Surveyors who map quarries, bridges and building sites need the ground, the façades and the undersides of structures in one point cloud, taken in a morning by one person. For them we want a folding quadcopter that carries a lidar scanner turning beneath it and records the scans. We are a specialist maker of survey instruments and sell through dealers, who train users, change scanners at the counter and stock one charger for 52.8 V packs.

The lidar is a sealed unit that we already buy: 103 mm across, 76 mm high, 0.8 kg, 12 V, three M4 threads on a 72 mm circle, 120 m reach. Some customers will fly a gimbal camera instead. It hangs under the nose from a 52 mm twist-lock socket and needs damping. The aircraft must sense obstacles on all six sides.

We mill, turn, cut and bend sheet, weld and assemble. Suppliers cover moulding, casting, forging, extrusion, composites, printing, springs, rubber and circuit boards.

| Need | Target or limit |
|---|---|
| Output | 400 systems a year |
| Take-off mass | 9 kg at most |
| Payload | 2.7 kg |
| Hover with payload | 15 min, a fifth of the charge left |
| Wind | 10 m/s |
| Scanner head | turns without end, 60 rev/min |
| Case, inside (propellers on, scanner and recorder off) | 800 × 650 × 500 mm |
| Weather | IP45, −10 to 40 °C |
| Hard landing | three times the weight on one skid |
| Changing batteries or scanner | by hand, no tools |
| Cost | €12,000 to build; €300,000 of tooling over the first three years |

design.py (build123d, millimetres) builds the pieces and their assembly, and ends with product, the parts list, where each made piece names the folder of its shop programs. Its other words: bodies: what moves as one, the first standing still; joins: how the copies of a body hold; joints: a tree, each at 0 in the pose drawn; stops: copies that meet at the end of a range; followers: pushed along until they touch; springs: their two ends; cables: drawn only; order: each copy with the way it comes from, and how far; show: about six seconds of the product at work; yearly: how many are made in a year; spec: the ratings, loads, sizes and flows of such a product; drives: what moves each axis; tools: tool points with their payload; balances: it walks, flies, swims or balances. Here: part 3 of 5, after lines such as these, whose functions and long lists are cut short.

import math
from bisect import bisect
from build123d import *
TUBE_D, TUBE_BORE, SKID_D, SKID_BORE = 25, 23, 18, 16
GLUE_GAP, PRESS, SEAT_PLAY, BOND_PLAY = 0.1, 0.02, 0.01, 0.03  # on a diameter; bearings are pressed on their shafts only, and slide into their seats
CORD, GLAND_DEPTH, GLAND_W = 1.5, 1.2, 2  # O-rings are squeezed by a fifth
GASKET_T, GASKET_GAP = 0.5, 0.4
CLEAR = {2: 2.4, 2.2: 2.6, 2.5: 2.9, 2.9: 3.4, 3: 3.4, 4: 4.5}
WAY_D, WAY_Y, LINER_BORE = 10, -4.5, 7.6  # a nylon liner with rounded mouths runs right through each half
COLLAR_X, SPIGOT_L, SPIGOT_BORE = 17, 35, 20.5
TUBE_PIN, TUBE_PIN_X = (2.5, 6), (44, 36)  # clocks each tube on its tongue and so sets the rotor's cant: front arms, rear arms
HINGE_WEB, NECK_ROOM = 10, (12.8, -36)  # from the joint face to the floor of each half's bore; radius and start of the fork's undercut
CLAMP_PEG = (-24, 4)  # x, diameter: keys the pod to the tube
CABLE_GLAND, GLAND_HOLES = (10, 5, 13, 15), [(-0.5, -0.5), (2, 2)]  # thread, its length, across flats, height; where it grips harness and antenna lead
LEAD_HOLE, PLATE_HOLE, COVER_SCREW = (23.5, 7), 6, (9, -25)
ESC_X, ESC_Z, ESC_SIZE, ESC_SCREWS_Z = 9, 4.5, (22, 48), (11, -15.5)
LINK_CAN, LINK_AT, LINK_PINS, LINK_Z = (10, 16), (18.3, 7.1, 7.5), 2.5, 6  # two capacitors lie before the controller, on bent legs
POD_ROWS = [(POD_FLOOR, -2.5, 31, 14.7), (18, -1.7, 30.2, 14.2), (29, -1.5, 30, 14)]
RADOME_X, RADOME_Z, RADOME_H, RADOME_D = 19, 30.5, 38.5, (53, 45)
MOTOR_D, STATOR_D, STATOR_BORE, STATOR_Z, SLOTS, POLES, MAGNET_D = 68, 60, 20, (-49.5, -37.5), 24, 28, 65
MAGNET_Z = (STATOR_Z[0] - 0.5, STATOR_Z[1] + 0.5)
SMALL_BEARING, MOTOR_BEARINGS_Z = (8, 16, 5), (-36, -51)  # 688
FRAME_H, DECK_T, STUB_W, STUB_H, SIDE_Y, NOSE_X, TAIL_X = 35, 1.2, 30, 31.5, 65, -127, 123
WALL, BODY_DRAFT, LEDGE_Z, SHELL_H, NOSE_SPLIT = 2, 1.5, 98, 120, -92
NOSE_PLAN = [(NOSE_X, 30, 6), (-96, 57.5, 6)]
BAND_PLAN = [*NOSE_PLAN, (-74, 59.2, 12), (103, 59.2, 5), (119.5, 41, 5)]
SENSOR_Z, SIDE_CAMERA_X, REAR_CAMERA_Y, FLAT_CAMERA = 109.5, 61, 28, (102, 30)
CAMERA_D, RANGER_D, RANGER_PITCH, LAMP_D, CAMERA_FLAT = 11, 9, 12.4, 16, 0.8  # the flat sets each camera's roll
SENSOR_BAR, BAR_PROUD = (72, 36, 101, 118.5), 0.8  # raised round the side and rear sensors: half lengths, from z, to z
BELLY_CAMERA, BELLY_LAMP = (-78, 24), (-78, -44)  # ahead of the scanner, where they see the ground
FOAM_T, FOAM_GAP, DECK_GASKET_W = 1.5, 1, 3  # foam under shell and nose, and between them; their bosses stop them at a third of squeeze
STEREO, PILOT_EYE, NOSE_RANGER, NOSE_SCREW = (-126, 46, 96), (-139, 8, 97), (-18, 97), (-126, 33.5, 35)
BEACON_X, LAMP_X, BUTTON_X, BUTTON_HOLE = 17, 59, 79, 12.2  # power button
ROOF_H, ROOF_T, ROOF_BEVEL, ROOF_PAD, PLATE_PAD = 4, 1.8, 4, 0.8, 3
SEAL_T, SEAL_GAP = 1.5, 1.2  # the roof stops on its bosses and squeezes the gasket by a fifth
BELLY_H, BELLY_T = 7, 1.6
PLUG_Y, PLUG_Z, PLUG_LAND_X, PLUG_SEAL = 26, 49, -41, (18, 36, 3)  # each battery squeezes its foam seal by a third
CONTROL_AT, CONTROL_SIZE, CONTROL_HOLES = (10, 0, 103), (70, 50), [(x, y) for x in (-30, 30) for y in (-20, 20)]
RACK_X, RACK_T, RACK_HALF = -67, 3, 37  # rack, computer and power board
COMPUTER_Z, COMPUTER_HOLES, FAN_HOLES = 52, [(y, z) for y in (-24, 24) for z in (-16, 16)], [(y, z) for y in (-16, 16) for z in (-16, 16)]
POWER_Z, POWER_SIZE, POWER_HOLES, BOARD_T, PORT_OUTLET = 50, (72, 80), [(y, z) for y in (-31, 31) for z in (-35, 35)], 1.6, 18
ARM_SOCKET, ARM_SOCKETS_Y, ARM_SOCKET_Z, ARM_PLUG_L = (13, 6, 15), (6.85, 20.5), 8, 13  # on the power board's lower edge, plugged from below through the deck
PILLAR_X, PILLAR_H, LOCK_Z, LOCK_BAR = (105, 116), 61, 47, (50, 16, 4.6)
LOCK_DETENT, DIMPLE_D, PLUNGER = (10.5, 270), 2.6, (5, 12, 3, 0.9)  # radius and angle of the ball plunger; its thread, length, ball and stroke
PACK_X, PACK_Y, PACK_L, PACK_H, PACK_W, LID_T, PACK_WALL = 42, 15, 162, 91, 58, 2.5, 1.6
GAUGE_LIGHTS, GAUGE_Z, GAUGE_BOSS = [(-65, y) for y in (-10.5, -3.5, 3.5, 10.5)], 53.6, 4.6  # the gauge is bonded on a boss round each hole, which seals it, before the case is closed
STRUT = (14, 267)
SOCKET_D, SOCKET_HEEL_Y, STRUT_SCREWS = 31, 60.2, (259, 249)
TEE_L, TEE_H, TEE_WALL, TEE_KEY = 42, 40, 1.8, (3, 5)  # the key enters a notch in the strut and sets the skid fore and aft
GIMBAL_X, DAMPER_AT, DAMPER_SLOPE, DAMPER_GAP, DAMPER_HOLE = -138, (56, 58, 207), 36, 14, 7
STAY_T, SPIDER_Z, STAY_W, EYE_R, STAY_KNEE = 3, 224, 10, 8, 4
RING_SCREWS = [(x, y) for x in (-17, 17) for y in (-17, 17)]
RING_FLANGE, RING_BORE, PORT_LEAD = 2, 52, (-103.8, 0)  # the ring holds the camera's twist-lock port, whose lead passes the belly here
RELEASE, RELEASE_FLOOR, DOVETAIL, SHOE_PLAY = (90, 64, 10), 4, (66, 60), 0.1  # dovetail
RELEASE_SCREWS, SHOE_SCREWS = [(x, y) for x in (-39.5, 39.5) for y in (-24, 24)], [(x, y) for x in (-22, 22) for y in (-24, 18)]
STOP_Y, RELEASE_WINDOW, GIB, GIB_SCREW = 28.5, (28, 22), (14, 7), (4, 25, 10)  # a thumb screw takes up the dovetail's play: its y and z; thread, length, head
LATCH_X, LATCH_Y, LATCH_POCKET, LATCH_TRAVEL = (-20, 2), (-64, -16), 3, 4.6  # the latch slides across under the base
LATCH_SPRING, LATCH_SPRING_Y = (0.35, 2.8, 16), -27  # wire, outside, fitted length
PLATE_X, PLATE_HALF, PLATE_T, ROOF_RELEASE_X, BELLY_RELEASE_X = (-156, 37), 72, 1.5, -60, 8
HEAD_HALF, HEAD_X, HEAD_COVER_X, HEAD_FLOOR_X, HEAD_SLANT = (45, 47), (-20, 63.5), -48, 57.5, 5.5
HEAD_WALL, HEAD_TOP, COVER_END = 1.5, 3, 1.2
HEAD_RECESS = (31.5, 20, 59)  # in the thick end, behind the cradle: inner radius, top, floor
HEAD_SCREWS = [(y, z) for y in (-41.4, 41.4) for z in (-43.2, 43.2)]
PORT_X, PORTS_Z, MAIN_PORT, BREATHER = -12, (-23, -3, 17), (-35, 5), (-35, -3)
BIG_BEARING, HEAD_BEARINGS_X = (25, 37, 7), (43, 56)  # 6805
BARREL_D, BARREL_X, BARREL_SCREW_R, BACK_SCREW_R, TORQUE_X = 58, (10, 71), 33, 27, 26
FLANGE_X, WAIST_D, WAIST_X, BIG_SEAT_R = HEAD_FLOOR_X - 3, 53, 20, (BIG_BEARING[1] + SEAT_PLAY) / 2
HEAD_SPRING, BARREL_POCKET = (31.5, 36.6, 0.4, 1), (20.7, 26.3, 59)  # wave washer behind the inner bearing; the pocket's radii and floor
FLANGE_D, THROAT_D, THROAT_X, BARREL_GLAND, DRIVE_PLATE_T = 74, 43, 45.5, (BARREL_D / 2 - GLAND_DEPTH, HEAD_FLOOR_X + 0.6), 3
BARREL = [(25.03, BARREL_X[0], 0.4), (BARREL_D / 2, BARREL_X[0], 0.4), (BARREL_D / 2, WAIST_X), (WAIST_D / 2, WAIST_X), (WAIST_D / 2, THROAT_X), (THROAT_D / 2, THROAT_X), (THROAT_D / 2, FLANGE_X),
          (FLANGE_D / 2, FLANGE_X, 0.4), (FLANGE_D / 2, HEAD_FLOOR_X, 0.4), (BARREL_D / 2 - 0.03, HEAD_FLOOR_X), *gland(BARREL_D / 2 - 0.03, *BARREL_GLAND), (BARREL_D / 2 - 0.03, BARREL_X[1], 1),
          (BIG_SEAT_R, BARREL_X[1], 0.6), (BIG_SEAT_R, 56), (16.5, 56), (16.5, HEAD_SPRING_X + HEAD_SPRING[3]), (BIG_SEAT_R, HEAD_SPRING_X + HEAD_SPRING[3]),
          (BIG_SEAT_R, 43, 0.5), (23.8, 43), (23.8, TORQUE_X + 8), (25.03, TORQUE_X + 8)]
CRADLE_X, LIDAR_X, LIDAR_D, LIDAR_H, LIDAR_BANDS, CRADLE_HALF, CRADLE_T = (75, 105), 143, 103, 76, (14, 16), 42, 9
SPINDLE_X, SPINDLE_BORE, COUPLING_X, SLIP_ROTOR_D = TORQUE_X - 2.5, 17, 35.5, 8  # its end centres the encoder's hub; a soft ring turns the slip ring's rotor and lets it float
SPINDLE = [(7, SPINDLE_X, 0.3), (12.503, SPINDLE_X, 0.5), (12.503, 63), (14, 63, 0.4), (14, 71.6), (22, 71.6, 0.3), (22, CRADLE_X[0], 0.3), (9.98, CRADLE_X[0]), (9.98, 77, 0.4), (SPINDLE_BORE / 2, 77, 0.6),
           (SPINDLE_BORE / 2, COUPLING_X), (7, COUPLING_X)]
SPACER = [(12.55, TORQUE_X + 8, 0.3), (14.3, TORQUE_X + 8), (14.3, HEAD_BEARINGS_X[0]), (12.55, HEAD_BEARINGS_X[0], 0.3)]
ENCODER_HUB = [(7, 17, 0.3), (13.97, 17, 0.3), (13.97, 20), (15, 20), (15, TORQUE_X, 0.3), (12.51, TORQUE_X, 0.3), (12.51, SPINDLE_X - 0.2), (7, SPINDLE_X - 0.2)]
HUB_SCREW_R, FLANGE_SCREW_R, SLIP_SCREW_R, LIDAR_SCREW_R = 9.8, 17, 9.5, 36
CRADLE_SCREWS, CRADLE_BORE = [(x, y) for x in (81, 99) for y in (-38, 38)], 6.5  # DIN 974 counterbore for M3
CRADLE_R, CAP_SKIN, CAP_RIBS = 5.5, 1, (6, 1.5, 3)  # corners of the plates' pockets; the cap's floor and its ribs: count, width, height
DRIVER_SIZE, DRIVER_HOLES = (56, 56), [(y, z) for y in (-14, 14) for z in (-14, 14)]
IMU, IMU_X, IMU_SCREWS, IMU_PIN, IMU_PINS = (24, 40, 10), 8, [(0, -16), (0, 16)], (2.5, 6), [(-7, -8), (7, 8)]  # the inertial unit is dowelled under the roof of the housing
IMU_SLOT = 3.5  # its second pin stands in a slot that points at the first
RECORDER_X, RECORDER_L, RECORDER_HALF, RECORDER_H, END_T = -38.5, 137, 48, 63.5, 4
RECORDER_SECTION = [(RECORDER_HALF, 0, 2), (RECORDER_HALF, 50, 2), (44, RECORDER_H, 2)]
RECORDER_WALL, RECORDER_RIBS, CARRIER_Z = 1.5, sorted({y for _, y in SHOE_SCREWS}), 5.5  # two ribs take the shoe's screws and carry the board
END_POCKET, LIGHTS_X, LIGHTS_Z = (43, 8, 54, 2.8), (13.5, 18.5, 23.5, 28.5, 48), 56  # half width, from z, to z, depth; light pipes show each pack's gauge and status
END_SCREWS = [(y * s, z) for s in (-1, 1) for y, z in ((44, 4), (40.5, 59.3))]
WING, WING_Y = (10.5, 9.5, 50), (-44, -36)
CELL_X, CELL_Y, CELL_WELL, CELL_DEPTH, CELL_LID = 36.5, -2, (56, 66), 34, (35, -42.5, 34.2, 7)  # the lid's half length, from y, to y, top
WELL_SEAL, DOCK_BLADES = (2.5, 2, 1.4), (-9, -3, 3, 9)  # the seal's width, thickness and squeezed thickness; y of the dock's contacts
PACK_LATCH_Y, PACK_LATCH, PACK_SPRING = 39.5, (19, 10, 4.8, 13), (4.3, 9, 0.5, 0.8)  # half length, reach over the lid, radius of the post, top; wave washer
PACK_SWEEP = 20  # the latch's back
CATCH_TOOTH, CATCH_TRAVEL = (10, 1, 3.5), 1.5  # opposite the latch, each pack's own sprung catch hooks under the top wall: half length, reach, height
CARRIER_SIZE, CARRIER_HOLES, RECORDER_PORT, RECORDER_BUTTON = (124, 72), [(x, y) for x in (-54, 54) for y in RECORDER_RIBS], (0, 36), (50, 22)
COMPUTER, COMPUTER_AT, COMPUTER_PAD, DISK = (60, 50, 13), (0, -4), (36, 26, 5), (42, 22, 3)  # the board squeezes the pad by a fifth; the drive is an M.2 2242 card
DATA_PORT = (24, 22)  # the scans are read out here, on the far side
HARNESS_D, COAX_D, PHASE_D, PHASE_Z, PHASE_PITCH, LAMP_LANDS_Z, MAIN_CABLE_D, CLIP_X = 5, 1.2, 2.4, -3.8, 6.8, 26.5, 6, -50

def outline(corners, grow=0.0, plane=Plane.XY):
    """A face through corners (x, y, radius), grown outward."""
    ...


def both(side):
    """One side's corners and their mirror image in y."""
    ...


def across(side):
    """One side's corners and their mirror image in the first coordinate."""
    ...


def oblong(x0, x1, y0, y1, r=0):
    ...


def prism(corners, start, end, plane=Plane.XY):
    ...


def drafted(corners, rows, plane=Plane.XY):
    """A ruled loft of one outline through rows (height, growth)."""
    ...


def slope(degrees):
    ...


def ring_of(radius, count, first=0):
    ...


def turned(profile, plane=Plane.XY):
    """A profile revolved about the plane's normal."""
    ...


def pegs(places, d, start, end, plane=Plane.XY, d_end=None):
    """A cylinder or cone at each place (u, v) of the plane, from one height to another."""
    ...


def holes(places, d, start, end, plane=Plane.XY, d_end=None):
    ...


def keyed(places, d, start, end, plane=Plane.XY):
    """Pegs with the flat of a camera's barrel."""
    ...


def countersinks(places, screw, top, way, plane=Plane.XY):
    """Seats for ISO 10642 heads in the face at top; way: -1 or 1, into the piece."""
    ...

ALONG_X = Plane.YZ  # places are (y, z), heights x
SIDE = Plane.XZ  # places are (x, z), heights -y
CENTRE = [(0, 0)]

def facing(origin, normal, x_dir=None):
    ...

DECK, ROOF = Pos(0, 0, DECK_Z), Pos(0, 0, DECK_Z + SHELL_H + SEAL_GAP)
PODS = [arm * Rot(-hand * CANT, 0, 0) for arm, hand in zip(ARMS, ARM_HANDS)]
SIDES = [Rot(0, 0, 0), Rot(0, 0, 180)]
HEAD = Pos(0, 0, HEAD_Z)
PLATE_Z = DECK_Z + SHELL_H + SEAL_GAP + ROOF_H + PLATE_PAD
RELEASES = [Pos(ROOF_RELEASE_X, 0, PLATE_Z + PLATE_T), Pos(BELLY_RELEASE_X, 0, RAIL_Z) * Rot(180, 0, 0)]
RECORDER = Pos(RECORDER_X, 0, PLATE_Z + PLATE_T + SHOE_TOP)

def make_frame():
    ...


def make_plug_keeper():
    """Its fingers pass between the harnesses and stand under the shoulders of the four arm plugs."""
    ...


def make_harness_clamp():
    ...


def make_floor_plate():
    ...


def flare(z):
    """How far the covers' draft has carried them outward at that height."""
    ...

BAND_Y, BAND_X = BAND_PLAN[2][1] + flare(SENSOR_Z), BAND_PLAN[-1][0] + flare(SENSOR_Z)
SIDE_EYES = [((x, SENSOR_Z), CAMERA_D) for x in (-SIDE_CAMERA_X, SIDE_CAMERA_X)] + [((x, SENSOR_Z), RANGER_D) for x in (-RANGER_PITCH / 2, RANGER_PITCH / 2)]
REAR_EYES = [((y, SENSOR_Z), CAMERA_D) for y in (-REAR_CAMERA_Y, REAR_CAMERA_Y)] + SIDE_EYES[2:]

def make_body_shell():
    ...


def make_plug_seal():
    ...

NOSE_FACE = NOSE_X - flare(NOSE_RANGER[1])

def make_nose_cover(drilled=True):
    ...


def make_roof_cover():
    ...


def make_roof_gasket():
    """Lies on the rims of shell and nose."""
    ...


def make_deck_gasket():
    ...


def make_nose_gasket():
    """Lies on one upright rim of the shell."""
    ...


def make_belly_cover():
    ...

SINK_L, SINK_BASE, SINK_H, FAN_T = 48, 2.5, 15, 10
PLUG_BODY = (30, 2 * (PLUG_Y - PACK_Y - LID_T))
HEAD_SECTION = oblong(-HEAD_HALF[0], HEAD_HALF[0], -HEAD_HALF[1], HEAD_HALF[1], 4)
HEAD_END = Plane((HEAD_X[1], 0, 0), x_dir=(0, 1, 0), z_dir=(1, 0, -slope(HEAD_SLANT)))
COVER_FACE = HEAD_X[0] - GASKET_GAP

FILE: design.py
def head_room(corner_r, land=0, top=HEAD_TOP):
    """land."""
    y, z = (half - HEAD_WALL - land for half in HEAD_HALF)
    return oblong(-y, y, -z, HEAD_HALF[1] - top, corner_r)

def make_head_housing():
    half, high = HEAD_HALF
    with BuildPart() as housing:
        add(prism(HEAD_SECTION, HEAD_X[0], HEAD_X[1] + 6, ALONG_X))
        split(bisect_by=HEAD_END, keep=Keep.BOTTOM)
        add(prism(head_room(13), HEAD_X[0], HEAD_FLOOR_X, ALONG_X), mode=Mode.SUBTRACT)
        with BuildSketch(ALONG_X.offset(HEAD_RECESS[2])):
            add(outline(oblong(2 - half, half - 2, 2 - high, HEAD_RECESS[1])))
            Circle(HEAD_RECESS[0], mode=Mode.SUBTRACT)
            with PolarLocations(BARREL_SCREW_R, 4, 45):
                Circle(3.5, mode=Mode.SUBTRACT)
            offset(amount=-3.1)
            offset(amount=3.1)
        extrude(amount=12, mode=Mode.SUBTRACT)
        holes(CENTRE, BARREL_D, HEAD_FLOOR_X, HEAD_X[1] + 6, ALONG_X)
        holes(CENTRE, BARREL_D + 1, HEAD_FLOOR_X, HEAD_FLOOR_X + 0.5, ALONG_X, BARREL_D)
        holes(ring_of(BARREL_SCREW_R, 4, 45), 3, HEAD_FLOOR_X, HEAD_X[1] + 6, ALONG_X)
        holes(HEAD_SCREWS, 2.5, HEAD_X[0], HEAD_X[0] + 9, ALONG_X)
        holes([(BELLY_RELEASE_X + x, -y) for x, y in SHOE_SCREWS], 3, high, high - HEAD_TOP - 1)
        for places, d in ((IMU_SCREWS, CLEAR[2.5]), (IMU_PINS, IMU_PIN[0] - PRESS)):
            holes([(IMU_X + x, y) for x, y in places], d, high, high - HEAD_TOP)
        holes([(PORT_X, z) for z in PORTS_Z], 8.1, half, half - 3, SIDE)
        for s in (-1, 1):
            with BuildSketch(SIDE.offset(s * half)):
                with Locations((48, -3)):
                    SlotOverall(60, 3.2, rotation=90 - HEAD_SLANT)
            extrude(amount=0.6, both=True, mode=Mode.SUBTRACT)
    return housing.part


def make_head_cover():
    half = HEAD_HALF[0]
    with BuildPart() as cover:
        add(prism(HEAD_SECTION, HEAD_COVER_X, COVER_FACE, ALONG_X))
        add(prism(head_room(15, top=HEAD_WALL), HEAD_COVER_X + COVER_END, COVER_FACE, ALONG_X), mode=Mode.SUBTRACT)
        holes(HEAD_SCREWS, CLEAR[2.5], HEAD_COVER_X, COVER_FACE, ALONG_X)
        holes(HEAD_SCREWS, 5, HEAD_COVER_X, COVER_FACE - 9.5, ALONG_X)
        holes([MAIN_PORT], 12.1, -half, 3 - half, SIDE)
        holes([BREATHER], 3, half, half - 3, SIDE)
        add(prism(oblong(HEAD_COVER_X - 3, COVER_FACE + 3, 10, 12.2), half - 0.6, half, SIDE), mode=Mode.SUBTRACT)
    return cover.part


def make_head_gasket():
    with BuildPart() as gasket:
        add(prism(HEAD_SECTION, 0, GASKET_T))
        add(prism(head_room(13, 1.5), 0, GASKET_T), mode=Mode.SUBTRACT)
        holes(HEAD_SCREWS, CLEAR[2.5], 0, GASKET_T)
    return gasket.part


def make_drive_barrel():
    with BuildPart() as barrel:
        add(turned(BARREL, ALONG_X))
        add(turned([(r, x) for r, x, _ in oblong(*BARREL_POCKET, BARREL_X[1])], ALONG_X), mode=Mode.SUBTRACT)
        holes(ring_of(BARREL_SCREW_R, 4, 45), CLEAR[3], FLANGE_X, HEAD_FLOOR_X, ALONG_X)
        holes(ring_of(BACK_SCREW_R, 4, 45), 2, BARREL_X[0], BARREL_X[0] + 6, ALONG_X)
    return barrel.part


def make_head_spindle():
    with BuildPart() as spindle:
        add(turned(SPINDLE, ALONG_X))
        holes(ring_of(FLANGE_SCREW_R, 4, 45), 3, 71.6, CRADLE_X[0], ALONG_X)
        holes(ring_of(HUB_SCREW_R, 3), 2.5, SPINDLE_X, SPINDLE_X + 8, ALONG_X)
    return spindle.part


def make_rotor_spacer():
    with BuildPart() as spacer:
        add(turned(SPACER, ALONG_X))
    return spacer.part


def make_encoder_hub():
    with BuildPart() as hub:
        add(turned(ENCODER_HUB, ALONG_X))
        holes(ring_of(HUB_SCREW_R, 3), CLEAR[2.5], 17, SPINDLE_X, ALONG_X)
    return hub.part


READER_SCREWS, READER_LEAD, DRIVE_LEAD = [(-6, 17), (6, 17)], (0, 17), (0, -22)


def make_drive_plate():
    with BuildPart() as plate:
        add(pegs(CENTRE, BARREL_D + 2, 0, DRIVE_PLATE_T))
        for places, d in ((CENTRE, 14.2), ([DRIVE_LEAD], PLATE_HOLE), ([READER_LEAD], 4), (ring_of(BACK_SCREW_R, 4, 45) + READER_SCREWS, CLEAR[2]), (ring_of(SLIP_SCREW_R, 2), 2), (DRIVER_HOLES, 3)):
            holes(places, d, 0, DRIVE_PLATE_T)
    return plate.part


def make_cradle_back():
    x0, x1 = CRADLE_X
    half = LIDAR_H / 2
    with BuildPart() as back:
        add(prism(oblong(-CRADLE_HALF, CRADLE_HALF, -half, half), x0, x1, ALONG_X))
        add(prism(across([(35, -half - 6, 0), (35, 9 - half, 0), (40, 14 - half, 6), (40, half - 14, 6), (35, half - 9, 0), (35, half + 6, 0)]), x0 + 3, x1, ALONG_X), mode=Mode.SUBTRACT)
        holes(CENTRE, 20, x0, x0 + 3, ALONG_X)
        holes(ring_of(FLANGE_SCREW_R, 4, 45), CLEAR[3], x0, x0 + 3, ALONG_X)
        for s in (-1, 1):
            holes(CRADLE_SCREWS, 3, s * half, s * (half - 8))
    return back.part


LIDAR_SCREWS = [(LIDAR_X + x, y) for x, y in ring_of(LIDAR_SCREW_R, 3)]


def cradle_plan(inset):
    """An end plate's outline, or its pocket's."""
    with BuildSketch() as plan:
        add(outline(oblong(CRADLE_X[0] + inset, LIDAR_X - 20, 4 * inset - CRADLE_HALF, CRADLE_HALF - 4 * inset, 2.75 * inset)))
        with Locations((LIDAR_X, 0)):
            Circle(LIDAR_D / 2 - inset)
        fillet([v for v in plan.vertices() if 100 < v.X < LIDAR_X], CRADLE_R)
    return plan.sketch


def cradle_plate(screws, skin):
    """A pocketed end plate: its outer face lies at z = 0."""
    with BuildPart() as plate:
        extrude(cradle_plan(0), CRADLE_T)
        extrude(Pos(0, 0, skin) * cradle_plan(2), CRADLE_T - skin, mode=Mode.SUBTRACT)
        holes(CRADLE_SCREWS, CLEAR[3], 0, CRADLE_T)
        holes(CRADLE_SCREWS, CRADLE_BORE, 0, 3.5)
        if screws:
            add(pegs(screws, 11, skin, CRADLE_T))
            holes(screws, CLEAR[4], 0, CRADLE_T)
            holes(screws, 7.6, 0, 4.5)
    return plate.part


def make_cradle_foot():
    with BuildPart() as foot:
        add(cradle_plate(LIDAR_SCREWS, 1.5))
    return foot.part


def make_cradle_cap():
    count, width, height = CAP_RIBS
    with BuildPart() as cap:
        add(cradle_plate([], CAP_SKIN + height))
        with BuildSketch(Plane.XY.offset(CAP_SKIN)) as bays:
            add(cradle_plan(2))
            with Locations((LIDAR_X, 0)), PolarLocations(0, count):
                Rectangle(LIDAR_D, width, align=(Align.MIN, Align.CENTER), mode=Mode.SUBTRACT)
            fillet([v for v in bays.vertices() if any(abs(Vector(v.X - LIDAR_X, v.Y).cross(Vector(way)).Z) < width for way in ring_of(1, count))], CRADLE_R)
        extrude(amount=height, mode=Mode.SUBTRACT)
    return cap.part


# ---- Recorder
def well_plan(x=0):
    return oblong(x - CELL_WELL[0] / 2, x + CELL_WELL[0] / 2, CELL_Y - CELL_WELL[1] / 2, CELL_Y + CELL_WELL[1] / 2, 5.5)


LIGHTS = [(s * x, LIGHTS_Z) for s in (-1, 1) for x in LIGHTS_X]
RECORDER_ROOM = [*across([(40.8, RECORDER_WALL, 0.6), (40.8, 7.2, 2), (RECORDER_HALF - RECORDER_WALL, 7.2, 0.6), (RECORDER_HALF - RECORDER_WALL, 49.8, 1), (45, 54.7, 0.6), (36.5, 54.7, 1.5), (36.5, RECORDER_H - RECORDER_WALL, 0.6)]),
                 *(corner for y in RECORDER_RIBS for corner in ((y - 3, RECORDER_WALL, 0.6), (y - 3, CARRIER_Z, 0.4), (y + 3, CARRIER_Z, 0.4), (y + 3, RECORDER_WALL, 0.6)))]


def make_recorder_tube():
    with BuildPart() as tube:
        add(prism(across(RECORDER_SECTION), -RECORDER_L / 2, RECORDER_L / 2, ALONG_X))
        add(prism(RECORDER_ROOM, -RECORDER_L / 2, RECORDER_L / 2, ALONG_X), mode=Mode.SUBTRACT)
        for s in (-1, 1):
            add(prism(well_plan(s * CELL_X), RECORDER_H - 3, RECORDER_H), mode=Mode.SUBTRACT)
            holes(END_SCREWS, 3, s * RECORDER_L / 2, s * (RECORDER_L / 2 - 9), ALONG_X)
            holes([(s * CELL_X, PACK_LATCH_Y)], 3, RECORDER_H, RECORDER_H - 10)
        holes([(ROOF_RELEASE_X - RECORDER_X + x, y) for x, y in SHOE_SCREWS] + CARRIER_HOLES, 3, 0, CARRIER_Z)
        holes([RECORDER_PORT, DATA_PORT], 12.1, -RECORDER_HALF, 4 - RECORDER_HALF, SIDE)
        holes([RECORDER_BUTTON], BUTTON_HOLE, -RECORDER_HALF, 4 - RECORDER_HALF, SIDE)
        holes(LIGHTS, 2, RECORDER_HALF, RECORDER_HALF - 12, SIDE)
    return tube.part


def make_well_seal():
    width, thick, _ = WELL_SEAL
    with BuildPart() as seal:
        with BuildSketch():
            add(outline(well_plan(), width))
            add(outline(well_plan(), 0.1), mode=Mode.SUBTRACT)
        extrude(amount=thick)
    return seal.part


def make_recorder_gasket():
    with BuildPart() as gasket:
        add(prism(across(RECORDER_SECTION), 0, GASKET_T))
        add(prism(across([(39.5, 3, 1), (39.5, 8.5, 1), (45, 8.5, 1), (45, 49.5, 1), (44, 53.5, 1), (35.5, 53.5, 1), (35.5, RECORDER_H - 3, 1)]), 0, GASKET_T), mode=Mode.SUBTRACT)
        holes(END_SCREWS, CLEAR[3], 0, GASKET_T)
    return gasket.part


def make_recorder_rear_end():
    """End cap with a guard rib and its strap lug."""
    reach, z0, z1 = WING
    with BuildPart() as end:
        add(prism(across(RECORDER_SECTION), 0, END_T, ALONG_X))
        add(prism(oblong(-END_POCKET[0], *END_POCKET[:3], 5.5), 0, END_POCKET[3], ALONG_X), mode=Mode.SUBTRACT)
        add(prism(oblong(*WING_Y, z0, z1, 1), END_T, END_T + reach, ALONG_X))
        add(prism(oblong(WING_Y[0] - 2.5, WING_Y[0] + 1, 25.5, 29.5), END_T, END_T + reach, ALONG_X))
        holes(END_SCREWS, CLEAR[3], 0, END_T, ALONG_X)
        countersinks(END_SCREWS, 3, END_T, -1, ALONG_X)
    return end.part


def make_recorder_front_end():
    with BuildPart() as end:
        add(mirror(make_recorder_rear_end(), Plane.YZ, mode=Mode.PRIVATE))
    return end.part


def make_pack_latch():
    """Its lip holds a recorder battery down on its seal; half a turn frees it."""
    half, reach, post_r, top = PACK_LATCH
    apex = post_r / math.cos(math.radians(PACK_SWEEP))
    wing = [(half, -reach, 1.5), (half, apex - half * slope(PACK_SWEEP), 1.5)]
    with BuildPart() as latch:
        add(prism([*wing, (0, apex, post_r), *((-x, y, r) for x, y, r in reversed(wing))], CELL_LID[3] + 0.05, top))
        add(pegs(CENTRE, 2 * post_r - 0.2, PACK_SPRING[3], CELL_LID[3] + 0.05))
        holes(CENTRE, 4.1, 0, top)
        holes(CENTRE, 7.5, top - 3, top)
    return latch.part


def board(size, places, d):
    with BuildPart() as bare:
        with BuildSketch():
            RectangleRounded(*size, 2)
        extrude(amount=BOARD_T)
        holes(places, d, 0, BOARD_T)
    return bare.part


ESC_HOLES = [(0, z - ESC_Z) for z in ESC_SCREWS_Z]
SOCKET_PINS, SOCKET_PIN_D = (-8, 8), 3.6  # plus, then minus, in the pack; the right pack lies the other way up, and so does its socket
ARM_PINS, ARM_PIN_D, ARM_PINS_Y = (-3.2, 3.2), 2.2, ARM_SOCKET_Z + ARM_SOCKET[2] - 3 - POWER_Z
ARM_OUTLETS = [s * y for y in (-ARM_SOCKETS_Y[1], ARM_SOCKETS_Y[0]) for s in (-1, 1)]  # the front arms' harnesses cross over in their loops


def make_motor_controller():
    return board(ESC_SIZE, ESC_HOLES, 2.2)


def make_power_board():
    with BuildPart() as bare:
        add(board(POWER_SIZE, POWER_HOLES, 3.2))
        holes([(s * PLUG_Y, PLUG_Z - POWER_Z + y) for s in (-1, 1) for y in SOCKET_PINS], SOCKET_PIN_D, 0, BOARD_T)
        holes([(x + pin, ARM_PINS_Y) for x in ARM_OUTLETS for pin in ARM_PINS], ARM_PIN_D, 0, BOARD_T)
    return bare.part


def make_flight_controller():
    return board(CONTROL_SIZE, CONTROL_HOLES, 2.7)


def make_head_board():
    return board(DRIVER_SIZE, DRIVER_HOLES, 3.2)


def make_recorder_board():
    return board(CARRIER_SIZE, CARRIER_HOLES, 3.2)


# ---- Bought parts
HEADS = {"ISO4762": {2: (3.8, 2, 1.5), 2.5: (4.5, 2.5, 2), 3: (5.5, 3, 2.5), 4: (7, 4, 3)}, "ISO7380": {3: (5.7, 1.65, 2), 4: (7.6, 2.2, 2.5)}, "ISO10642": {3: (6.72, 1.86, 2), 4: (8.96, 2.48, 2.5)},
         "ISO7045": {2: (4, 1.6, 1.3)}, "TAPPING": {2.2: (4.2, 1.8, 1.3), 2.9: (5.5, 2.4, 1.8)}}  # head diameter, height, socket


def make_screw(name):
    standard, size = name.split()
    d, length = map(float, size.lstrip("M").split("x"))
    head, high, key = HEADS[standard][d]
    top = 0 if standard == "ISO10642" else high
    crown = {"ISO4762": [(d / 2, 0), (head / 2, 0), (head / 2, high, 0.1 * d)], "ISO10642": [(d / 2, -high), (head / 2, 0)]}.get(standard, [(d / 2, 0), (head / 2, 0), (head / 2, 0.3 * high), (0.4 * head, 0.7 * high), (0.25 * head, high)])
    point = [(0.1 * d, -length), (d / 2, 0.8 * d - length)] if standard == "TAPPING" else [(d / 2, -length, 0.12 * d)]
    with BuildPart() as screw:
        add(turned([(0, -length), *point, *crown, (0, top)]))
        with BuildSketch(Plane.XY.offset(top)):
            RegularPolygon(key / 2, 6, major_radius=False)
        extrude(amount=-0.55 * high, mode=Mode.SUBTRACT)
    return screw.part


def make_sleeve(bore, outside, length):
    """Tubes, washers, bushes and spacers."""
    with BuildPart() as sleeve:
        with BuildSketch():
            Circle(outside / 2)
            if bore:
                Circle(bore / 2, mode=Mode.SUBTRACT)
        extrude(amount=length)
    return sleeve.part


def make_bearing(bore, outside, width, shoulder):
    return [make_turned([(a / 2, 0, 0.3), (b / 2, 0, 0.3), (b / 2, width, 0.3), (a / 2, width, 0.3)]) for a, b in ((bore, shoulder), (shoulder + 0.4, outside))]


def make_cable_bush(hole, length):
    """Its flange lies on the wall at z = 0."""
    r = (hole - GLUE_GAP) / 2
    return make_turned([(r - 0.65, 1, 0.4), (r + 1, 1), (r + 1, 0), (r, 0), (r, -length, 0.2), (r - 0.65, -length, 0.2)])


def make_hinge_liner():
    """Its flange lies on the web's back at z = 0."""
    bore, r, end = LINER_BORE / 2, (WAY_D - GLUE_GAP) / 2, 0.1 - HINGE_WEB
    with BuildPart() as liner:
        revolve(outline([(bore, 1, 1), (r + 0.6, 1, 0), (r + 0.6, 0, 0), (r, 0, 0), (r, end, 0), (bore, end, 1)], 0, SIDE), Axis.Z)
    return liner.part


def make_cable_gland():
    """Its cap nut squeezes a rubber insert onto both leads."""
    d, length, flats, height = CABLE_GLAND
    with BuildPart() as unit:
        add(turned([(0, length), (d / 2, length, 0.4), (d / 2, 0), (d / 2 + 0.5, 0), (d / 2 + 0.5, -height, 1.2), (0, -height)], ALONG_X))
        for start, end in ((0, -3), (-5, 3 - height)):
            with BuildSketch(ALONG_X.offset(start)):
                RegularPolygon(flats / 2, 6, major_radius=False)
            extrude(amount=end - start)
        holes(CENTRE, 7.8, length, 7 - height, ALONG_X)
        for place, lead_d in zip(GLAND_HOLES, (HARNESS_D, COAX_D)):
            holes([place], lead_d, 0, -height, ALONG_X)
    return unit.part


def make_o_ring(bore):
    with BuildPart() as ring:
        Torus((bore + CORD) / 2, CORD / 2)
    return ring.part


def make_wave_washer(bore, outside, sheet, height):
    """Three waves, at the working height."""
    wave = (height - sheet) / 2
    rims = [Edge.make_spline([(x, y, wave + wave * math.cos(3 * math.atan2(y, x))) for x, y in ring_of(d / 2, 36)], periodic=True) for d in (bore, outside)]
    with BuildPart() as washer:
        extrude(Face.make_surface_from_curves(*rims), amount=sheet, dir=(0, 0, 1))
    return washer.part


def make_thumb_screw(d, length, head):
    with BuildPart() as screw:
        add(turned([(0, -length), (d / 2, -length, 0.12 * d), (d / 2, 0), (head / 2, 0, 0.4), (head / 2, 6, 0.4), (0, 6)]))
        holes(ring_of(head / 2 + 0.2, 18), 1, 0, 6)
    return screw.part


def make_button_body():
    with BuildPart() as body:
        add(turned([(0, -18), (5, -18), (5, -12), (6, -12), (6, 0), (7, 0), (7, 1.5, 0.8), (4.6, 1.5), (4.6, -2.6), (0, -2.6)]))
        add([prism(oblong(x - 0.25, x + 0.25, -1.1, 1.1), -23, -18) for x in (-2.5, 2.5)])
    return body.part


def make_arm_tube(arm, pin_x):
    """It ends in the pod, at x = 0. Both holes are drilled in one setting."""
    with BuildPart() as tube:
        add(turned([(TUBE_BORE / 2, COLLAR_X - arm), (TUBE_D / 2, COLLAR_X - arm), (TUBE_D / 2, 0), (TUBE_BORE / 2, 0)], ALONG_X))
        holes([(CLAMP_PEG[0], 0)], CLAMP_PEG[1] + GLUE_GAP, 0, TUBE_D)
        holes([(pin_x - arm, 0)], TUBE_PIN[0] + GLUE_GAP / 2, 0, -TUBE_D)
    return tube.part


def make_module(length, width, height, places=(), d=0):
    """A cased electronic unit standing on z = 0."""
    with BuildPart() as unit:
        with BuildSketch():
            RectangleRounded(length, width, min(1.5, width / 4))
        extrude(amount=height)
        if places:
            holes(places, d, 0, height)
    return unit.part


def make_standoff(length):
    with BuildPart() as standoff:
        with BuildSketch():
            RegularPolygon(5.5 / 2, 6, major_radius=False)
        extrude(amount=length)
        add(pegs(CENTRE, 3, 0, -6))
        holes(CENTRE, 3, length, length - min(length - 1.5, 8))
    return standoff.part


def make_strut():
    with BuildPart() as strut:
        add(turned([(TUBE_BORE / 2, STRUT[0]), (TUBE_D / 2, STRUT[0]), (TUBE_D / 2, STRUT[1]), (TUBE_BORE / 2, STRUT[1])]))
        holes([(0, z) for z in STRUT_SCREWS], CLEAR[3], 0, TUBE_D, SIDE)
        add(prism(oblong(0, TUBE_D, -(TEE_KEY[0] + GLUE_GAP) / 2, (TEE_KEY[0] + GLUE_GAP) / 2), STRUT[0], STRUT[0] + TEE_KEY[1] + 0.5), mode=Mode.SUBTRACT)
    return strut.part


def stator_slots(inset, z0, z1):
    return [Rot(0, 0, 360 * k / SLOTS) * prism(both([(22 + inset, 1.3 - inset, 0), (28.6 - inset, 2.2 - inset, 0)]), z0, z1) for k in range(SLOTS)]


def make_stator():
    with BuildPart() as stator:
        add(pegs(CENTRE, STATOR_D, *STATOR_Z))
        holes(CENTRE, STATOR_BORE + 0.02, *STATOR_Z)
        holes(ring_of(15.7, 6), 7.5, *STATOR_Z)
        add(stator_slots(0, *STATOR_Z), mode=Mode.SUBTRACT)
    return stator.part


def make_windings():
    z0, z1 = STATOR_Z
    with BuildPart() as coils:
        add([turned([(21.5, z), (29, z), (29, z + way * 3, 1.2), (21.5, z + way * 3, 1.2)]) for z, way in ((z0, -1), (z1, 1))] + stator_slots(0.1, z0, z1))
    return coils.part


def make_link_capacitor():
    (d, length), drop, reach = LINK_CAN, LINK_Z - LINK_AT[2], ESC_X + BOARD_T - LINK_AT[0]
    leg = [(-0.3, 0, 0), (0.3, 0, 0), (0.3, drop - 0.9, 0), (reach, drop - 0.9, 0), (reach, drop + 1.5, 0), (reach + 0.6, drop + 1.5, 0), (reach + 0.6, drop - 0.3, 0), (-0.3, drop - 0.3, 0)]
    with BuildPart() as can:
        add(turned([(0, 0), (d / 2, 0, 0.5), (d / 2, length, 0.5), (0, length)]))
        add([prism(leg, s * LINK_PINS - 0.4, s * LINK_PINS + 0.4, SIDE) for s in (-1, 1)])
    return can.part


def make_magnet_ring():
    with BuildPart() as ring:
        with BuildSketch(Plane.XY.offset(MAGNET_Z[0])):
            Circle(MAGNET_D / 2)
            Circle(MAGNET_D / 2 - 0.9, mode=Mode.SUBTRACT)
            with PolarLocations(STATOR_D / 2 + 1.1, POLES):
                Rectangle(1.4, 5.4)
        extrude(amount=MAGNET_Z[1] - MAGNET_Z[0])
    return ring.part


def make_turned(profile):
    with BuildPart() as unit:
        add(turned(profile))
    return unit.part


def make_camera(d, length):
    """A sealed lens barrel with a flat, its bezel on the outside."""
    with BuildPart() as camera:
        add(turned([(0, 0), (d / 2 + 1, 0), (d / 2 + 1, 1, 0.3), (d / 2 - 1, 1), (d / 2 - 2, 0.2), (d / 4, 0.7), (0, 0.9)]))
        add(keyed(CENTRE, d, -length, 0))
    return camera.part


def make_ranger():
    with BuildPart() as ranger:
        add(prism(oblong(-11.5, 11.5, -5.5, 5.5, 2), -8, -2.4))
        add(pegs(ring_of(RANGER_PITCH / 2, 2), RANGER_D, -2.4, 0))
    return ranger.part


def make_fan():
    with BuildPart() as fan:
        add(prism(oblong(-20, 20, -20, 20, 3), 0, FAN_T))
        holes(CENTRE, 38, 0, FAN_T)
        holes(FAN_HOLES, CLEAR[3], 0, FAN_T)
        add(pegs(CENTRE, 18, 0, 9.5))
        add([Rot(0, 0, 90 * k) * prism(oblong(8, 19.5, -1, 1), 0, 1.5) for k in range(4)])
        add([Rot(0, 0, 360 * k / 7) * Pos(0, 0, 5.8) * Rot(35, 0, 0) * prism(oblong(7, 17.8, -4.5, 4.5), -0.4, 0.4) for k in range(7)])
    return fan.part


CELLS_X, CELL_T, CELLS, MONITOR_X = (-68, 22), 3.9, 12, -70  # the case has room for longer cells, up to x = 77
BLADE_PLUG, BLADE_KEY, BLADE_NOSE, BLADE_FLOAT = (24, 6, 15), 2.5, 1.2, 0.6  # the socket's contacts float by more than the guides' play
BLADE_SECTION = [(-BLADE_PLUG[0] / 2, BLADE_KEY - BLADE_PLUG[1] / 2, 1.4), (BLADE_KEY - BLADE_PLUG[0] / 2, -BLADE_PLUG[1] / 2, 1.4),
                 *((BLADE_PLUG[0] * u / 2, BLADE_PLUG[1] * v / 2, 1.6) for u, v in ((1, -1), (1, 1), (-1, 1)))]


def make_cell_stack():
    with BuildPart() as stack:
        add(prism(oblong(CELLS_X[0], CELLS_X[1] - 2, -39, 39), LID_T, LID_T + CELLS * CELL_T))
        add([prism(oblong(*CELLS_X, -41, 41), LID_T + k * CELL_T, LID_T + (k + 1) * CELL_T - 0.5) for k in range(CELLS)])
    return stack.part


def make_battery_plug():
    tip = -PACK_L / 2 - BLADE_PLUG[2]
    with BuildPart() as plug:
        add(prism(oblong(-PLUG_BODY[0] / 2, PLUG_BODY[0] / 2, LID_T, LID_T + PLUG_BODY[1]), -PACK_L / 2, 5.5 - PACK_L / 2, ALONG_X))
        add(drafted([(y, z + PLUG_Y - PACK_Y, r) for y, z, r in BLADE_SECTION], [(tip, -BLADE_NOSE), (tip + 2, 0), (-PACK_L / 2, 0)], ALONG_X))
    return plug.part


def make_gauge_strip():
    """Four lamps under their light pipes."""
    x, foot = GAUGE_LIGHTS[0][0], GAUGE_Z - 2
    with BuildPart() as strip:
        add(prism(oblong(x - 3, x + 3, -13, 13, 1), foot, foot + 2))
        add(pegs(GAUGE_LIGHTS, 1.9, foot + 2, PACK_W - 2.2))
    return strip.part


POWER_X = RACK_X + RACK_T + 6


def make_battery_socket():
    high, floor = 10.2, PACK_X - PACK_L / 2 - BLADE_PLUG[2] - POWER_X - BOARD_T - 1.4
    with BuildPart() as socket:
        add(prism(oblong(-7, 7, -16, 16, 1.5), 0, high))
        add(drafted([(-z, y, r) for y, z, r in BLADE_SECTION], [(floor, BLADE_FLOAT), (high - 1.5, BLADE_FLOAT), (high, BLADE_FLOAT + 1.5)]), mode=Mode.SUBTRACT)
    return socket.part


def arm_tongue(tight=0.0):
    """Its bevelled corner keys the plug."""
    x, y = ((v + tight) / 2 - 1 for v in ARM_SOCKET[:2])
    return prism([(-x, -y, 0), (x - 1.5, -y, 0), (x, 1.5 - y, 0), (x, y, 0), (-x, y, 0)], 0, 7)


def make_arm_socket():
    with BuildPart() as socket:
        add(make_module(*ARM_SOCKET))
        add(arm_tongue(), mode=Mode.SUBTRACT)
    return socket.part


def make_arm_plug():
    with BuildPart() as plug:
        add(Pos(0, 0, -ARM_PLUG_L) * make_module(*ARM_SOCKET[:2], ARM_PLUG_L))
        add(arm_tongue(2 * PRESS))
    return plug.part


def make_plunger_body():
    d, length, ball, stroke = PLUNGER
    mouth = math.sqrt((ball / 2) ** 2 - (ball / 2 - stroke - 0.2) ** 2) + 0.03
    with BuildPart() as body:
        add(turned([(0, -length), (d / 2, -length, 0.4), (d / 2, 0, 0.4), (mouth, 0), (mouth, -0.2), (ball / 2 + 0.05, -0.2), (ball / 2 + 0.05, -0.6 * length), (0, -0.6 * length)]))
        add(prism(oblong(-d, d, -0.4, 0.4), -length, 0.9 - length), mode=Mode.SUBTRACT)
    return body.part


def make_plunger_ball():
    with BuildPart() as ball:
        with Locations((0, 0, PLUNGER[3] - PLUNGER[2] / 2)):
            Sphere(PLUNGER[2] / 2)
    return ball.part


def make_gimbal_port():
    """Three bayonet lugs round a contact block."""
    top, r = -RING_FLANGE, (RING_BORE - GLUE_GAP) / 2
    with BuildPart() as port:
        add(turned([(0, top), (r, top, 0.4), (r, -19), (22, -19), (22, -9), (0, -9)]))
        add([Rot(0, 0, 120 * k) * prism(oblong(19, 22.5, -6, 6), -19, -16.5) for k in range(3)])
        add(prism(oblong(-10, 10, -4, 4, 1.5), -11, -9))
        holes(RING_SCREWS, 3, top, top - 7)
    return port.part


def make_shoulder_screw(d, length, head):
    """Its thread is a size under the shoulder."""
    with BuildPart() as screw:
        add(turned([(0, -d - 3), (d / 2 - 0.5, -d - 3, 0.4), (d / 2 - 0.5, 0), (d / 2 - 0.01, 0), (d / 2 - 0.01, length), (head / 2, length), (head / 2, length + d - 1, 0.4), (0, length + d - 1)]))
        with BuildSketch(Plane.XY.offset(length + d - 1)):
            RegularPolygon(d / 4, 6, major_radius=False)
        extrude(amount=(1 - d) / 2, mode=Mode.SUBTRACT)
    return screw.part


def make_damper():
    """A hollow silicone ball with a bead at each end, and the tail of its safety pin."""
    seat, neck = DAMPER_GAP / 2, DAMPER_HOLE / 2
    half = [(6, 1 - seat), (6, -seat), (neck, -seat), (neck, -seat - STAY_T), (neck + 1.5, -seat - STAY_T), (neck + 1, -seat - STAY_T - 2)]
    return make_turned([(0, half[-1][1]), *reversed(half), (8, -2.5), (8, 2.5), *((r, -h) for r, h in half), (1.2, -half[-1][1]), (1.2, 19), (2, 19), (2, 21), (0, 21)])


def make_torque_windings():
    with BuildPart() as coils:
        add([turned([(17.8, z), (23.3, z), (23.3, z + way * 4, 1), (17.8, z + way * 4, 1)]) for z, way in ((0, -1), (8, 1))] + pegs(ring_of(20.5, 18), 3.8, 0, 8))
    return coils.part


def make_torque_stator():
    with BuildPart() as stack:
        add(make_sleeve(35, 50, 8))
        holes(ring_of(20.5, 18), 4, 0, 8)
    return stack.part


def make_encoder_reader():
    with BuildPart() as reader:
        add(prism(oblong(-9, 9, 14, 20, 1), 0, 6.4))
        holes(READER_SCREWS, 2, 0, 5)
    return reader.part


def make_inertial_unit():
    with BuildPart() as unit:
        add(make_module(*IMU))
        holes(IMU_SCREWS, 2.5, IMU[2], IMU[2] - 7)
        holes(IMU_PINS[:1], IMU_PIN[0] + SEAT_PLAY, IMU[2], IMU[2] - 4)
        with BuildSketch(Plane.XY.offset(IMU[2])), Locations(IMU_PINS[1]):
            SlotOverall(IMU_SLOT, IMU_PIN[0] + SEAT_PLAY, rotation=math.degrees(math.atan2(*reversed(IMU_PINS[1]))))
        extrude(amount=-4, mode=Mode.SUBTRACT)
    return unit.part


def make_slip_ring():
    with BuildPart() as ring:
        add(turned([(0, -2), (12, -2), (12, 0), (6.25, 0), (6.25, 28), (0, 28)]))
        holes(ring_of(SLIP_SCREW_R, 2), CLEAR[2], -2, 0)
    return ring.part


def make_lidar_base():
    with BuildPart() as base:
        add(turned([(0, 0), (LIDAR_D / 2, 0), (LIDAR_D / 2, LIDAR_BANDS[0], 0.6), (46, LIDAR_BANDS[0]), (46, 9), (5, 9), (5, 40), (0, 40)]))
        holes(ring_of(LIDAR_SCREW_R, 3), 4, 0, 7)
    return base.part


def make_lidar_rotor():
    """Lens frame with the emitter and receiver barrels."""
    with BuildPart() as rotor:
        add(turned([(5.1, 10), (42, 10), (42, 18), (16, 18), (16, 58), (5.1, 58)]))
        add(prism(oblong(-30, 22, -31, 31, 4), 18, 56) - pegs(CENTRE, 20, 18, 56)[0])
        add(pegs([(-15, 37), (15, 37)], 26, 22, 33, ALONG_X))
    return rotor.part


def make_socket(thread, flange):
    return make_turned([(0, -8), (thread / 2, -8), (thread / 2, 0), (flange / 2, 0), (flange / 2, 2, 0.6), (thread / 2 - 2, 2), (thread / 2 - 2, -4), (0, -4)])


def make_data_socket():
    with BuildPart() as socket:
        add(turned([(0, -8), (6, -8), (6, 0), (8, 0), (8, 1.5), (6.5, 1.5), (6.5, 4.5, 0.5), (0, 4.5)]))
        with BuildSketch(Plane.XY.offset(4.5)):
            SlotOverall(8.34, 2.56)  # USB Type-C
            Rectangle(6.69, 0.7, mode=Mode.SUBTRACT)
        extrude(amount=-6.2, mode=Mode.SUBTRACT)
    return socket.part

def make_data_cap():
    """It is stretched over the socket's collar. Its tether is left out"""
    return make_turned([(6.2, 1.5), (8, 1.5), (8, 6, 0.6), (0, 6), (0, 4.6), (6.2, 4.6)])


def make_panel_nut(thread, flats, height=2.5):
    with BuildPart() as nut:
        with BuildSketch():
            RegularPolygon(flats / 2, 6, major_radius=False)
            Circle(thread / 2, mode=Mode.SUBTRACT)
        extrude(amount=height)
    return nut.part


def make_main_plug():
    """Push-pull elbow plug; the cable leaves toward +x."""
    with BuildPart() as plug:
        add(turned([(0, -4), (4, -4), (4, 2), (7, 2), (7, 22, 2), (0, 22)]))
        add(pegs([(0, 15)], 10, 0, 16, ALONG_X))
    return plug.part


def make_cable_clip():
    with BuildPart() as clip:
        add(prism(oblong(-9, 9, -7, 7, 1), 0, 1))
        add(prism(oblong(-4.4, 4.4, 0, 9, 2), -4, 4, SIDE))
        holes([(0, 4.5)], MAIN_CABLE_D + 0.2, -4, 4, SIDE)
        add(prism(oblong(-2.4, 2.4, -4, 4), 4.5, 9), mode=Mode.SUBTRACT)
    return clip.part


def catch_body(travel=0.0, play=0.0):
    """Stem and tooth of a pack's catch, or the room that they slide in. The tooth's underside is its lead-in."""
    (half, reach, high), edge, top = CATCH_TOOTH, CELL_Y - CELL_WELL[1] / 2, -RECORDER_WALL - 0.05
    tooth = [(edge - reach, top, 0), (edge - reach, top - 0.8, 0), (edge + 0.3, top - high, 0), (edge + 5 + travel, top - high, 0), (edge + 5 + travel, top, 0)]
    tooth = oblong(edge - reach, edge + 5 + travel + play, top - high - play, top + play) if play else tooth
    return [prism(tooth, -half - play, half + play, ALONG_X), prism(oblong(-4 - play, 4 + play, edge + 2 - play, edge + 5 + travel + play), top, CELL_LID[3] - 2)]


def make_pack_catch():
    top = CELL_LID[3]
    with BuildPart() as catch:
        add([prism(oblong(-7, 7, -41, -18, 2), top - 2, top + 0.5), *catch_body()])
    return catch.part


def make_recorder_battery():
    half, y0, y1, top = CELL_LID
    with BuildPart() as pack:
        extrude(outline(well_plan(), -0.1, Plane.XY.offset(-CELL_DEPTH)), CELL_DEPTH + WELL_SEAL[2], dir=(0, 0, 1))
        add(drafted(oblong(-half, half, y0, y1, 3), [(WELL_SEAL[2], 0), (top - 2, 0), (top, -1.5)]))
        add(prism(across([(20, -46, 0), (20, -24, 2), (9, -4, 2), (17, 24, 2)]), top - 2, top), mode=Mode.SUBTRACT)
        add(catch_body(CATCH_TRAVEL, 0.03), mode=Mode.SUBTRACT)
        add([prism(oblong(-3.2, 3.2, CELL_Y + y - 0.9, CELL_Y + y + 0.9), -CELL_DEPTH, 8 - CELL_DEPTH) for y in DOCK_BLADES], mode=Mode.SUBTRACT)
    return pack.part


def make_battery_dock():
    """Its blades enter the spring contacts in the pack's underside."""
    high = RECORDER_H - CELL_DEPTH - CARRIER_Z - BOARD_T - 0.1
    with BuildPart() as dock:
        add(make_module(7, 26, high))
        add([prism(across([(2.5, high, 0), (2.5, high + 7.5, 1.5)]), -y - 0.4, -y + 0.4, SIDE) for y in DOCK_BLADES])
    return dock.part


def make_recorder_computer():
    """The drive's socket and the post for its screw stand on top."""
    top, end = COMPUTER[2], DISK[0] / 2
    with BuildPart() as computer:
        add(make_module(*COMPUTER))
        add([prism(oblong(-end - 4, 3 - end, -11.5, 11.5), top, top + 4), *pegs([(end, 0)], 5, top, top + 1.5)])
        add(prism(oblong(-end, 3 - end, -DISK[1] / 2, DISK[1] / 2), top + 1.5, top + 2.3), mode=Mode.SUBTRACT)
        holes([(end, 0)], 2, top + 1.5, top - 2.5)
    return computer.part


def make_disk():
    length, width, high = DISK
    with BuildPart() as disk:
        add(prism(oblong(-length / 2, length / 2, -width / 2, width / 2), 0, 0.8))
        add(prism(oblong(6 - length / 2, length / 2 - 5, 1 - width / 2, width / 2 - 1), 0.8, high))
        holes([(length / 2, 0)], CLEAR[2], 0, 0.8)
    return disk.part


# ---- Places of the small parts
def seats(places, height, way=1, plane=Plane.XY):
    """Where screw heads bear; way: the side of the plane that they stand on."""
    return [facing(plane.from_local_coords((u, v, height)), plane.z_dir * way, plane.x_dir) for u, v in places]


def each(frames, places):
    return [frame * place for frame in frames for place in places]


def up(z):
    return Pos(0, 0, z)


def forward(x):
    return Location(ALONG_X.offset(x))


def leaning(low, high, x_of):
    """The place on a pod's sloping wall, at the pod's z = 0."""
    rate = (x_of(high) - x_of(low)) / (high[0] - low[0])
    return facing((x_of(low) - rate * low[0], 0, 0), (1, 0, -rate), (0, 1, 0))


BELLY = DECK * up(-FRAME_H)
PLATE = up(PLATE_Z)
SEAM_Y = NOSE_PLAN[1][1] + (NOSE_SPLIT - NOSE_PLAN[1][0]) * (BAND_PLAN[2][1] - NOSE_PLAN[1][1]) / (BAND_PLAN[2][0] - NOSE_PLAN[1][0]) - WALL / 2
NOSE_SEAMS = [forward(NOSE_SPLIT - FOAM_T) * Pos(s * (SEAM_Y + flare(z)), z) * Rot(0, 0, -s * BODY_DRAFT) for s in (-1, 1) for z in [(SHELL_H + FOAM_GAP) / 2]]
SINK = DECK * facing((RACK_X - 6, 0, COMPUTER_Z), (-1, 0, 0), (0, -1, 0))
POWER = DECK * forward(POWER_X) * Pos(0, POWER_Z)
OUTLETS = [DECK * facing((POWER_X + BOARD_T + ARM_SOCKET[1] / 2, y, ARM_SOCKET_Z), (0, 0, 1), (0, 1, 0)) for y in ARM_OUTLETS]
CONTROL = DECK * Pos(*CONTROL_AT)
LOCK = DECK * forward(PILLAR_X[1]) * Pos(0, LOCK_Z)
ESC = forward(ESC_X) * Pos(0, ESC_Z)
LEG_PLATES = each(SIDES, [DECK * Location(SIDE.offset(SIDE_Y))])
LENSES = each(PODS, [leaning(*POD_ROWS[:2], lambda row: row[2])])
RADOMES = each(PODS[2:], [Pos(RADOME_X, 0, RADOME_Z)])
DRIVE_PLATE_X = BARREL_X[0] - DRIVE_PLATE_T
DRIVE_PLATE, DRIVER_X = HEAD * forward(DRIVE_PLATE_X), DRIVE_PLATE_X - 12
DRIVER = HEAD * facing((DRIVER_X, 0, 0), (-1, 0, 0), (0, -1, 0))
INERTIAL = HEAD * Pos(IMU_X, 0, HEAD_HALF[1])
CRADLE_ENDS = [HEAD * Rot(turn, 0, 0) * up(-LIDAR_H / 2 - CRADLE_T) for turn in (0, 180)]
LIDAR = HEAD * Pos(LIDAR_X, 0, -LIDAR_H / 2)
CARRIER = RECORDER * up(CARRIER_Z)
DISK_AT = CARRIER * Pos(*COMPUTER_AT, BOARD_T + COMPUTER[2] + 1.5)
ENDS = [RECORDER * Pos(s * (RECORDER_L / 2 + GASKET_GAP), 0, 0) for s in (-1, 1)]
WELLS = [RECORDER * Pos(s * CELL_X, 0, RECORDER_H) for s in (-1, 1)]
PACK_LATCHES = each(WELLS, [Pos(0, PACK_LATCH_Y, 0)])
LATCH_SPRINGS = each(RELEASES, seats([(LATCH_SPRING_Y, LATCH_POCKET / 2)], LATCH_X[1], 1, ALONG_X))
MAIN_PORTS = [HEAD * facing((MAIN_PORT[0], HEAD_HALF[0] + GASKET_GAP, MAIN_PORT[1]), (0, 1, 0), (0, 0, 1)), RECORDER * facing((RECORDER_PORT[0], RECORDER_HALF + GASKET_GAP, RECORDER_PORT[1]), (0, 1, 0), (0, 0, -1))]
DATA_SOCKET = RECORDER * facing((DATA_PORT[0], RECORDER_HALF + GASKET_GAP, DATA_PORT[1]), (0, 1, 0), (1, 0, 0))
BUTTONS = [ROOF * Pos(BUTTON_X, 0, ROOF_H + ROOF_PAD + GASKET_GAP), RECORDER * facing((RECORDER_BUTTON[0], RECORDER_HALF + GASKET_GAP, RECORDER_BUTTON[1]), (0, 1, 0), (1, 0, 0))]
GIBS = each(RELEASES, seats([GIB], SHOE_PLAY - DOVETAIL[0] / 2 + (GIB[1] - 1.5 - RELEASE_FLOOR) / slope(DOVETAIL[1]) - GIB_SCREW[1], -1, ALONG_X))
SERVICE_PORTS = each([HEAD], seats([(PORT_X, z) for z in PORTS_Z], HEAD_HALF[0] + GASKET_GAP, 1, SIDE))
UNDER_FLANGE = [Pos(0, 0, -(GASKET_T + GASKET_GAP) / 2)]  # a rubber washer seals each button and socket in its wall
CLIP = DECK * facing((CLIP_X, SIDE_Y, -16), (0, 1, 0), (-1, 0, 0))
ROOF_PAIR, BELLY_PAIR = ([(x, -y), (x, y)] for x, y in (FLAT_CAMERA, BELLY_CAMERA))
CAMERAS = [*each([DECK], seats([(s * STEREO[1], STEREO[2]) for s in (-1, 1)], STEREO[0], -1, ALONG_X)),
           *(DECK * seat for s in (1, -1) for seat in seats([place for place, _ in SIDE_EYES[:2]], s * (BAND_Y + BAR_PROUD), s, SIDE)),
           *each([DECK], seats([place for place, _ in REAR_EYES[:2]], BAND_X + BAR_PROUD, 1, ALONG_X)), *each([ROOF], seats(ROOF_PAIR, ROOF_H)), *each([BELLY], seats(BELLY_PAIR, -BELLY_H, -1))]
RANGERS = [DECK * facing((NOSE_FACE, *NOSE_RANGER), (-1, 0, 0), (0, 0, 1)), *each([side * DECK for side in SIDES], seats([(0, SENSOR_Z)], BAND_Y, 1, SIDE)),
           DECK * facing((BAND_X, 0, SENSOR_Z), (1, 0, 0), (0, 1, 0)), ROOF * facing((FLAT_CAMERA[0], 0, ROOF_H), (0, 0, 1), (0, 1, 0)), BELLY * facing((BELLY_CAMERA[0], 0, -BELLY_H), (0, 0, -1), (0, 1, 0))]
LAMPS = [*each([ROOF], seats([(BEACON_X, 0), (LAMP_X, 0)], ROOF_H + ROOF_PAD)), *each([BELLY], seats([BELLY_LAMP], -BELLY_H, -1))]

# Every machine screw goes in with a medium threadlocker, which also seals the holes that are tapped through.
SCREWS = {"Root screw": "ISO7380 M3x5", "Floor screw": "ISO7380 M3x6", "Harness screw": "ISO7380 M3x16", "Stub screw": "ISO7045 M2x4", "Clamp screw": "ISO4762 M3x16", "Motor screw": "ISO4762 M3x10", "Controller screw": "ISO4762 M2x10", "Pod screw": "ISO7045 M2x6", "Ground screw": "TAPPING 2.2x6.5",
          "Shaft screw": "ISO7380 M4x6", "Hub screw": "ISO7380 M3x10", "Keeper screw": "ISO7380 M3x8", "Shell screw": "TAPPING 2.9x9.5", "Rack screw": "ISO7380 M3x5", "Pillar screw": "ISO7380 M3x10",
          "Sink screw": "ISO4762 M3x12", "Fan screw": "ISO7380 M3x16", "Board screw": "ISO7380 M3x5", "Control screw": "TAPPING 2.2x6.5", "Nose screw": "ISO7380 M3x8", "Cheek screw": "TAPPING 2.2x9.5",
          "Roof screw": "TAPPING 2.9x9.5", "Plate screw": "TAPPING 2.9x16", "Mast screw": "ISO7380 M3x10", "Belly screw": "ISO7380 M3x12", "Rear stay screw": "ISO7380 M3x16", "Front stay screw": "ISO4762 M3x8", "Brace screw": "ISO7045 M2x5",
          "Ring screw": "ISO7380 M3x10", "Leg screw": "ISO7380 M3x10", "Socket screw": "ISO10642 M4x10", "Strut screw": "ISO7380 M3x5", "Rail screw": "ISO4762 M4x20", "Release screw": "ISO7380 M3x8",
          "Shoe screw": "ISO4762 M3x6", "Head screw": "ISO4762 M2.5x16", "Barrel screw": "ISO4762 M3x6", "Encoder screw": "ISO4762 M2.5x12",
          "Drive plate screw": "ISO4762 M2x6", "Reader screw": "ISO4762 M2x6", "Slip ring screw": "ISO4762 M2x5", "Inertial screw": "ISO4762 M2.5x8", "Flange screw": "ISO7380 M3x6", "Cradle screw": "ISO4762 M3x12",
          "Lidar screw": "ISO4762 M4x10", "End screw": "ISO10642 M3x10", "Disk screw": "ISO7045 M2x3"}


def placed(places, piece):
    return [place * piece for place in places]


def screwed(name, places):
    return placed(places, make_screw(SCREWS[name]))


if __name__ == "__main__":
    small_inner, small_outer = make_bearing(*SMALL_BEARING, 10.6)
    big_inner, big_outer = make_bearing(*BIG_BEARING, 28.8)
    assembly = Compound(children=[
        DECK * make_frame(),  # Frame-1
        BELLY * make_floor_plate(),  # Floor plate-1
        DECK * make_plug_keeper(),  # Plug keeper-1
        DECK * make_harness_clamp(),  # Harness clamp-1
        DECK * make_body_shell(),  # Body shell-1
        DECK * make_nose_cover(),  # Nose cover-1
        ROOF * make_roof_cover(),  # Roof cover-1
        ROOF * up(-(SEAL_GAP + SEAL_T) / 2) * make_roof_gasket(),  # Roof gasket-1
        DECK * make_deck_gasket(),  # Deck gasket-1
        *placed(each([DECK], NOSE_SEAMS), make_nose_gasket()),  # Nose gasket
        *placed(each([DECK], seats([(s * PLUG_Y, PLUG_Z) for s in (-1, 1)], (PLUG_LAND_X + PACK_X - PACK_L / 2 - PLUG_SEAL[2]) / 2, 1, ALONG_X)), make_plug_seal()),  # Plug seal
        BELLY * make_belly_cover(),  # Belly cover-1
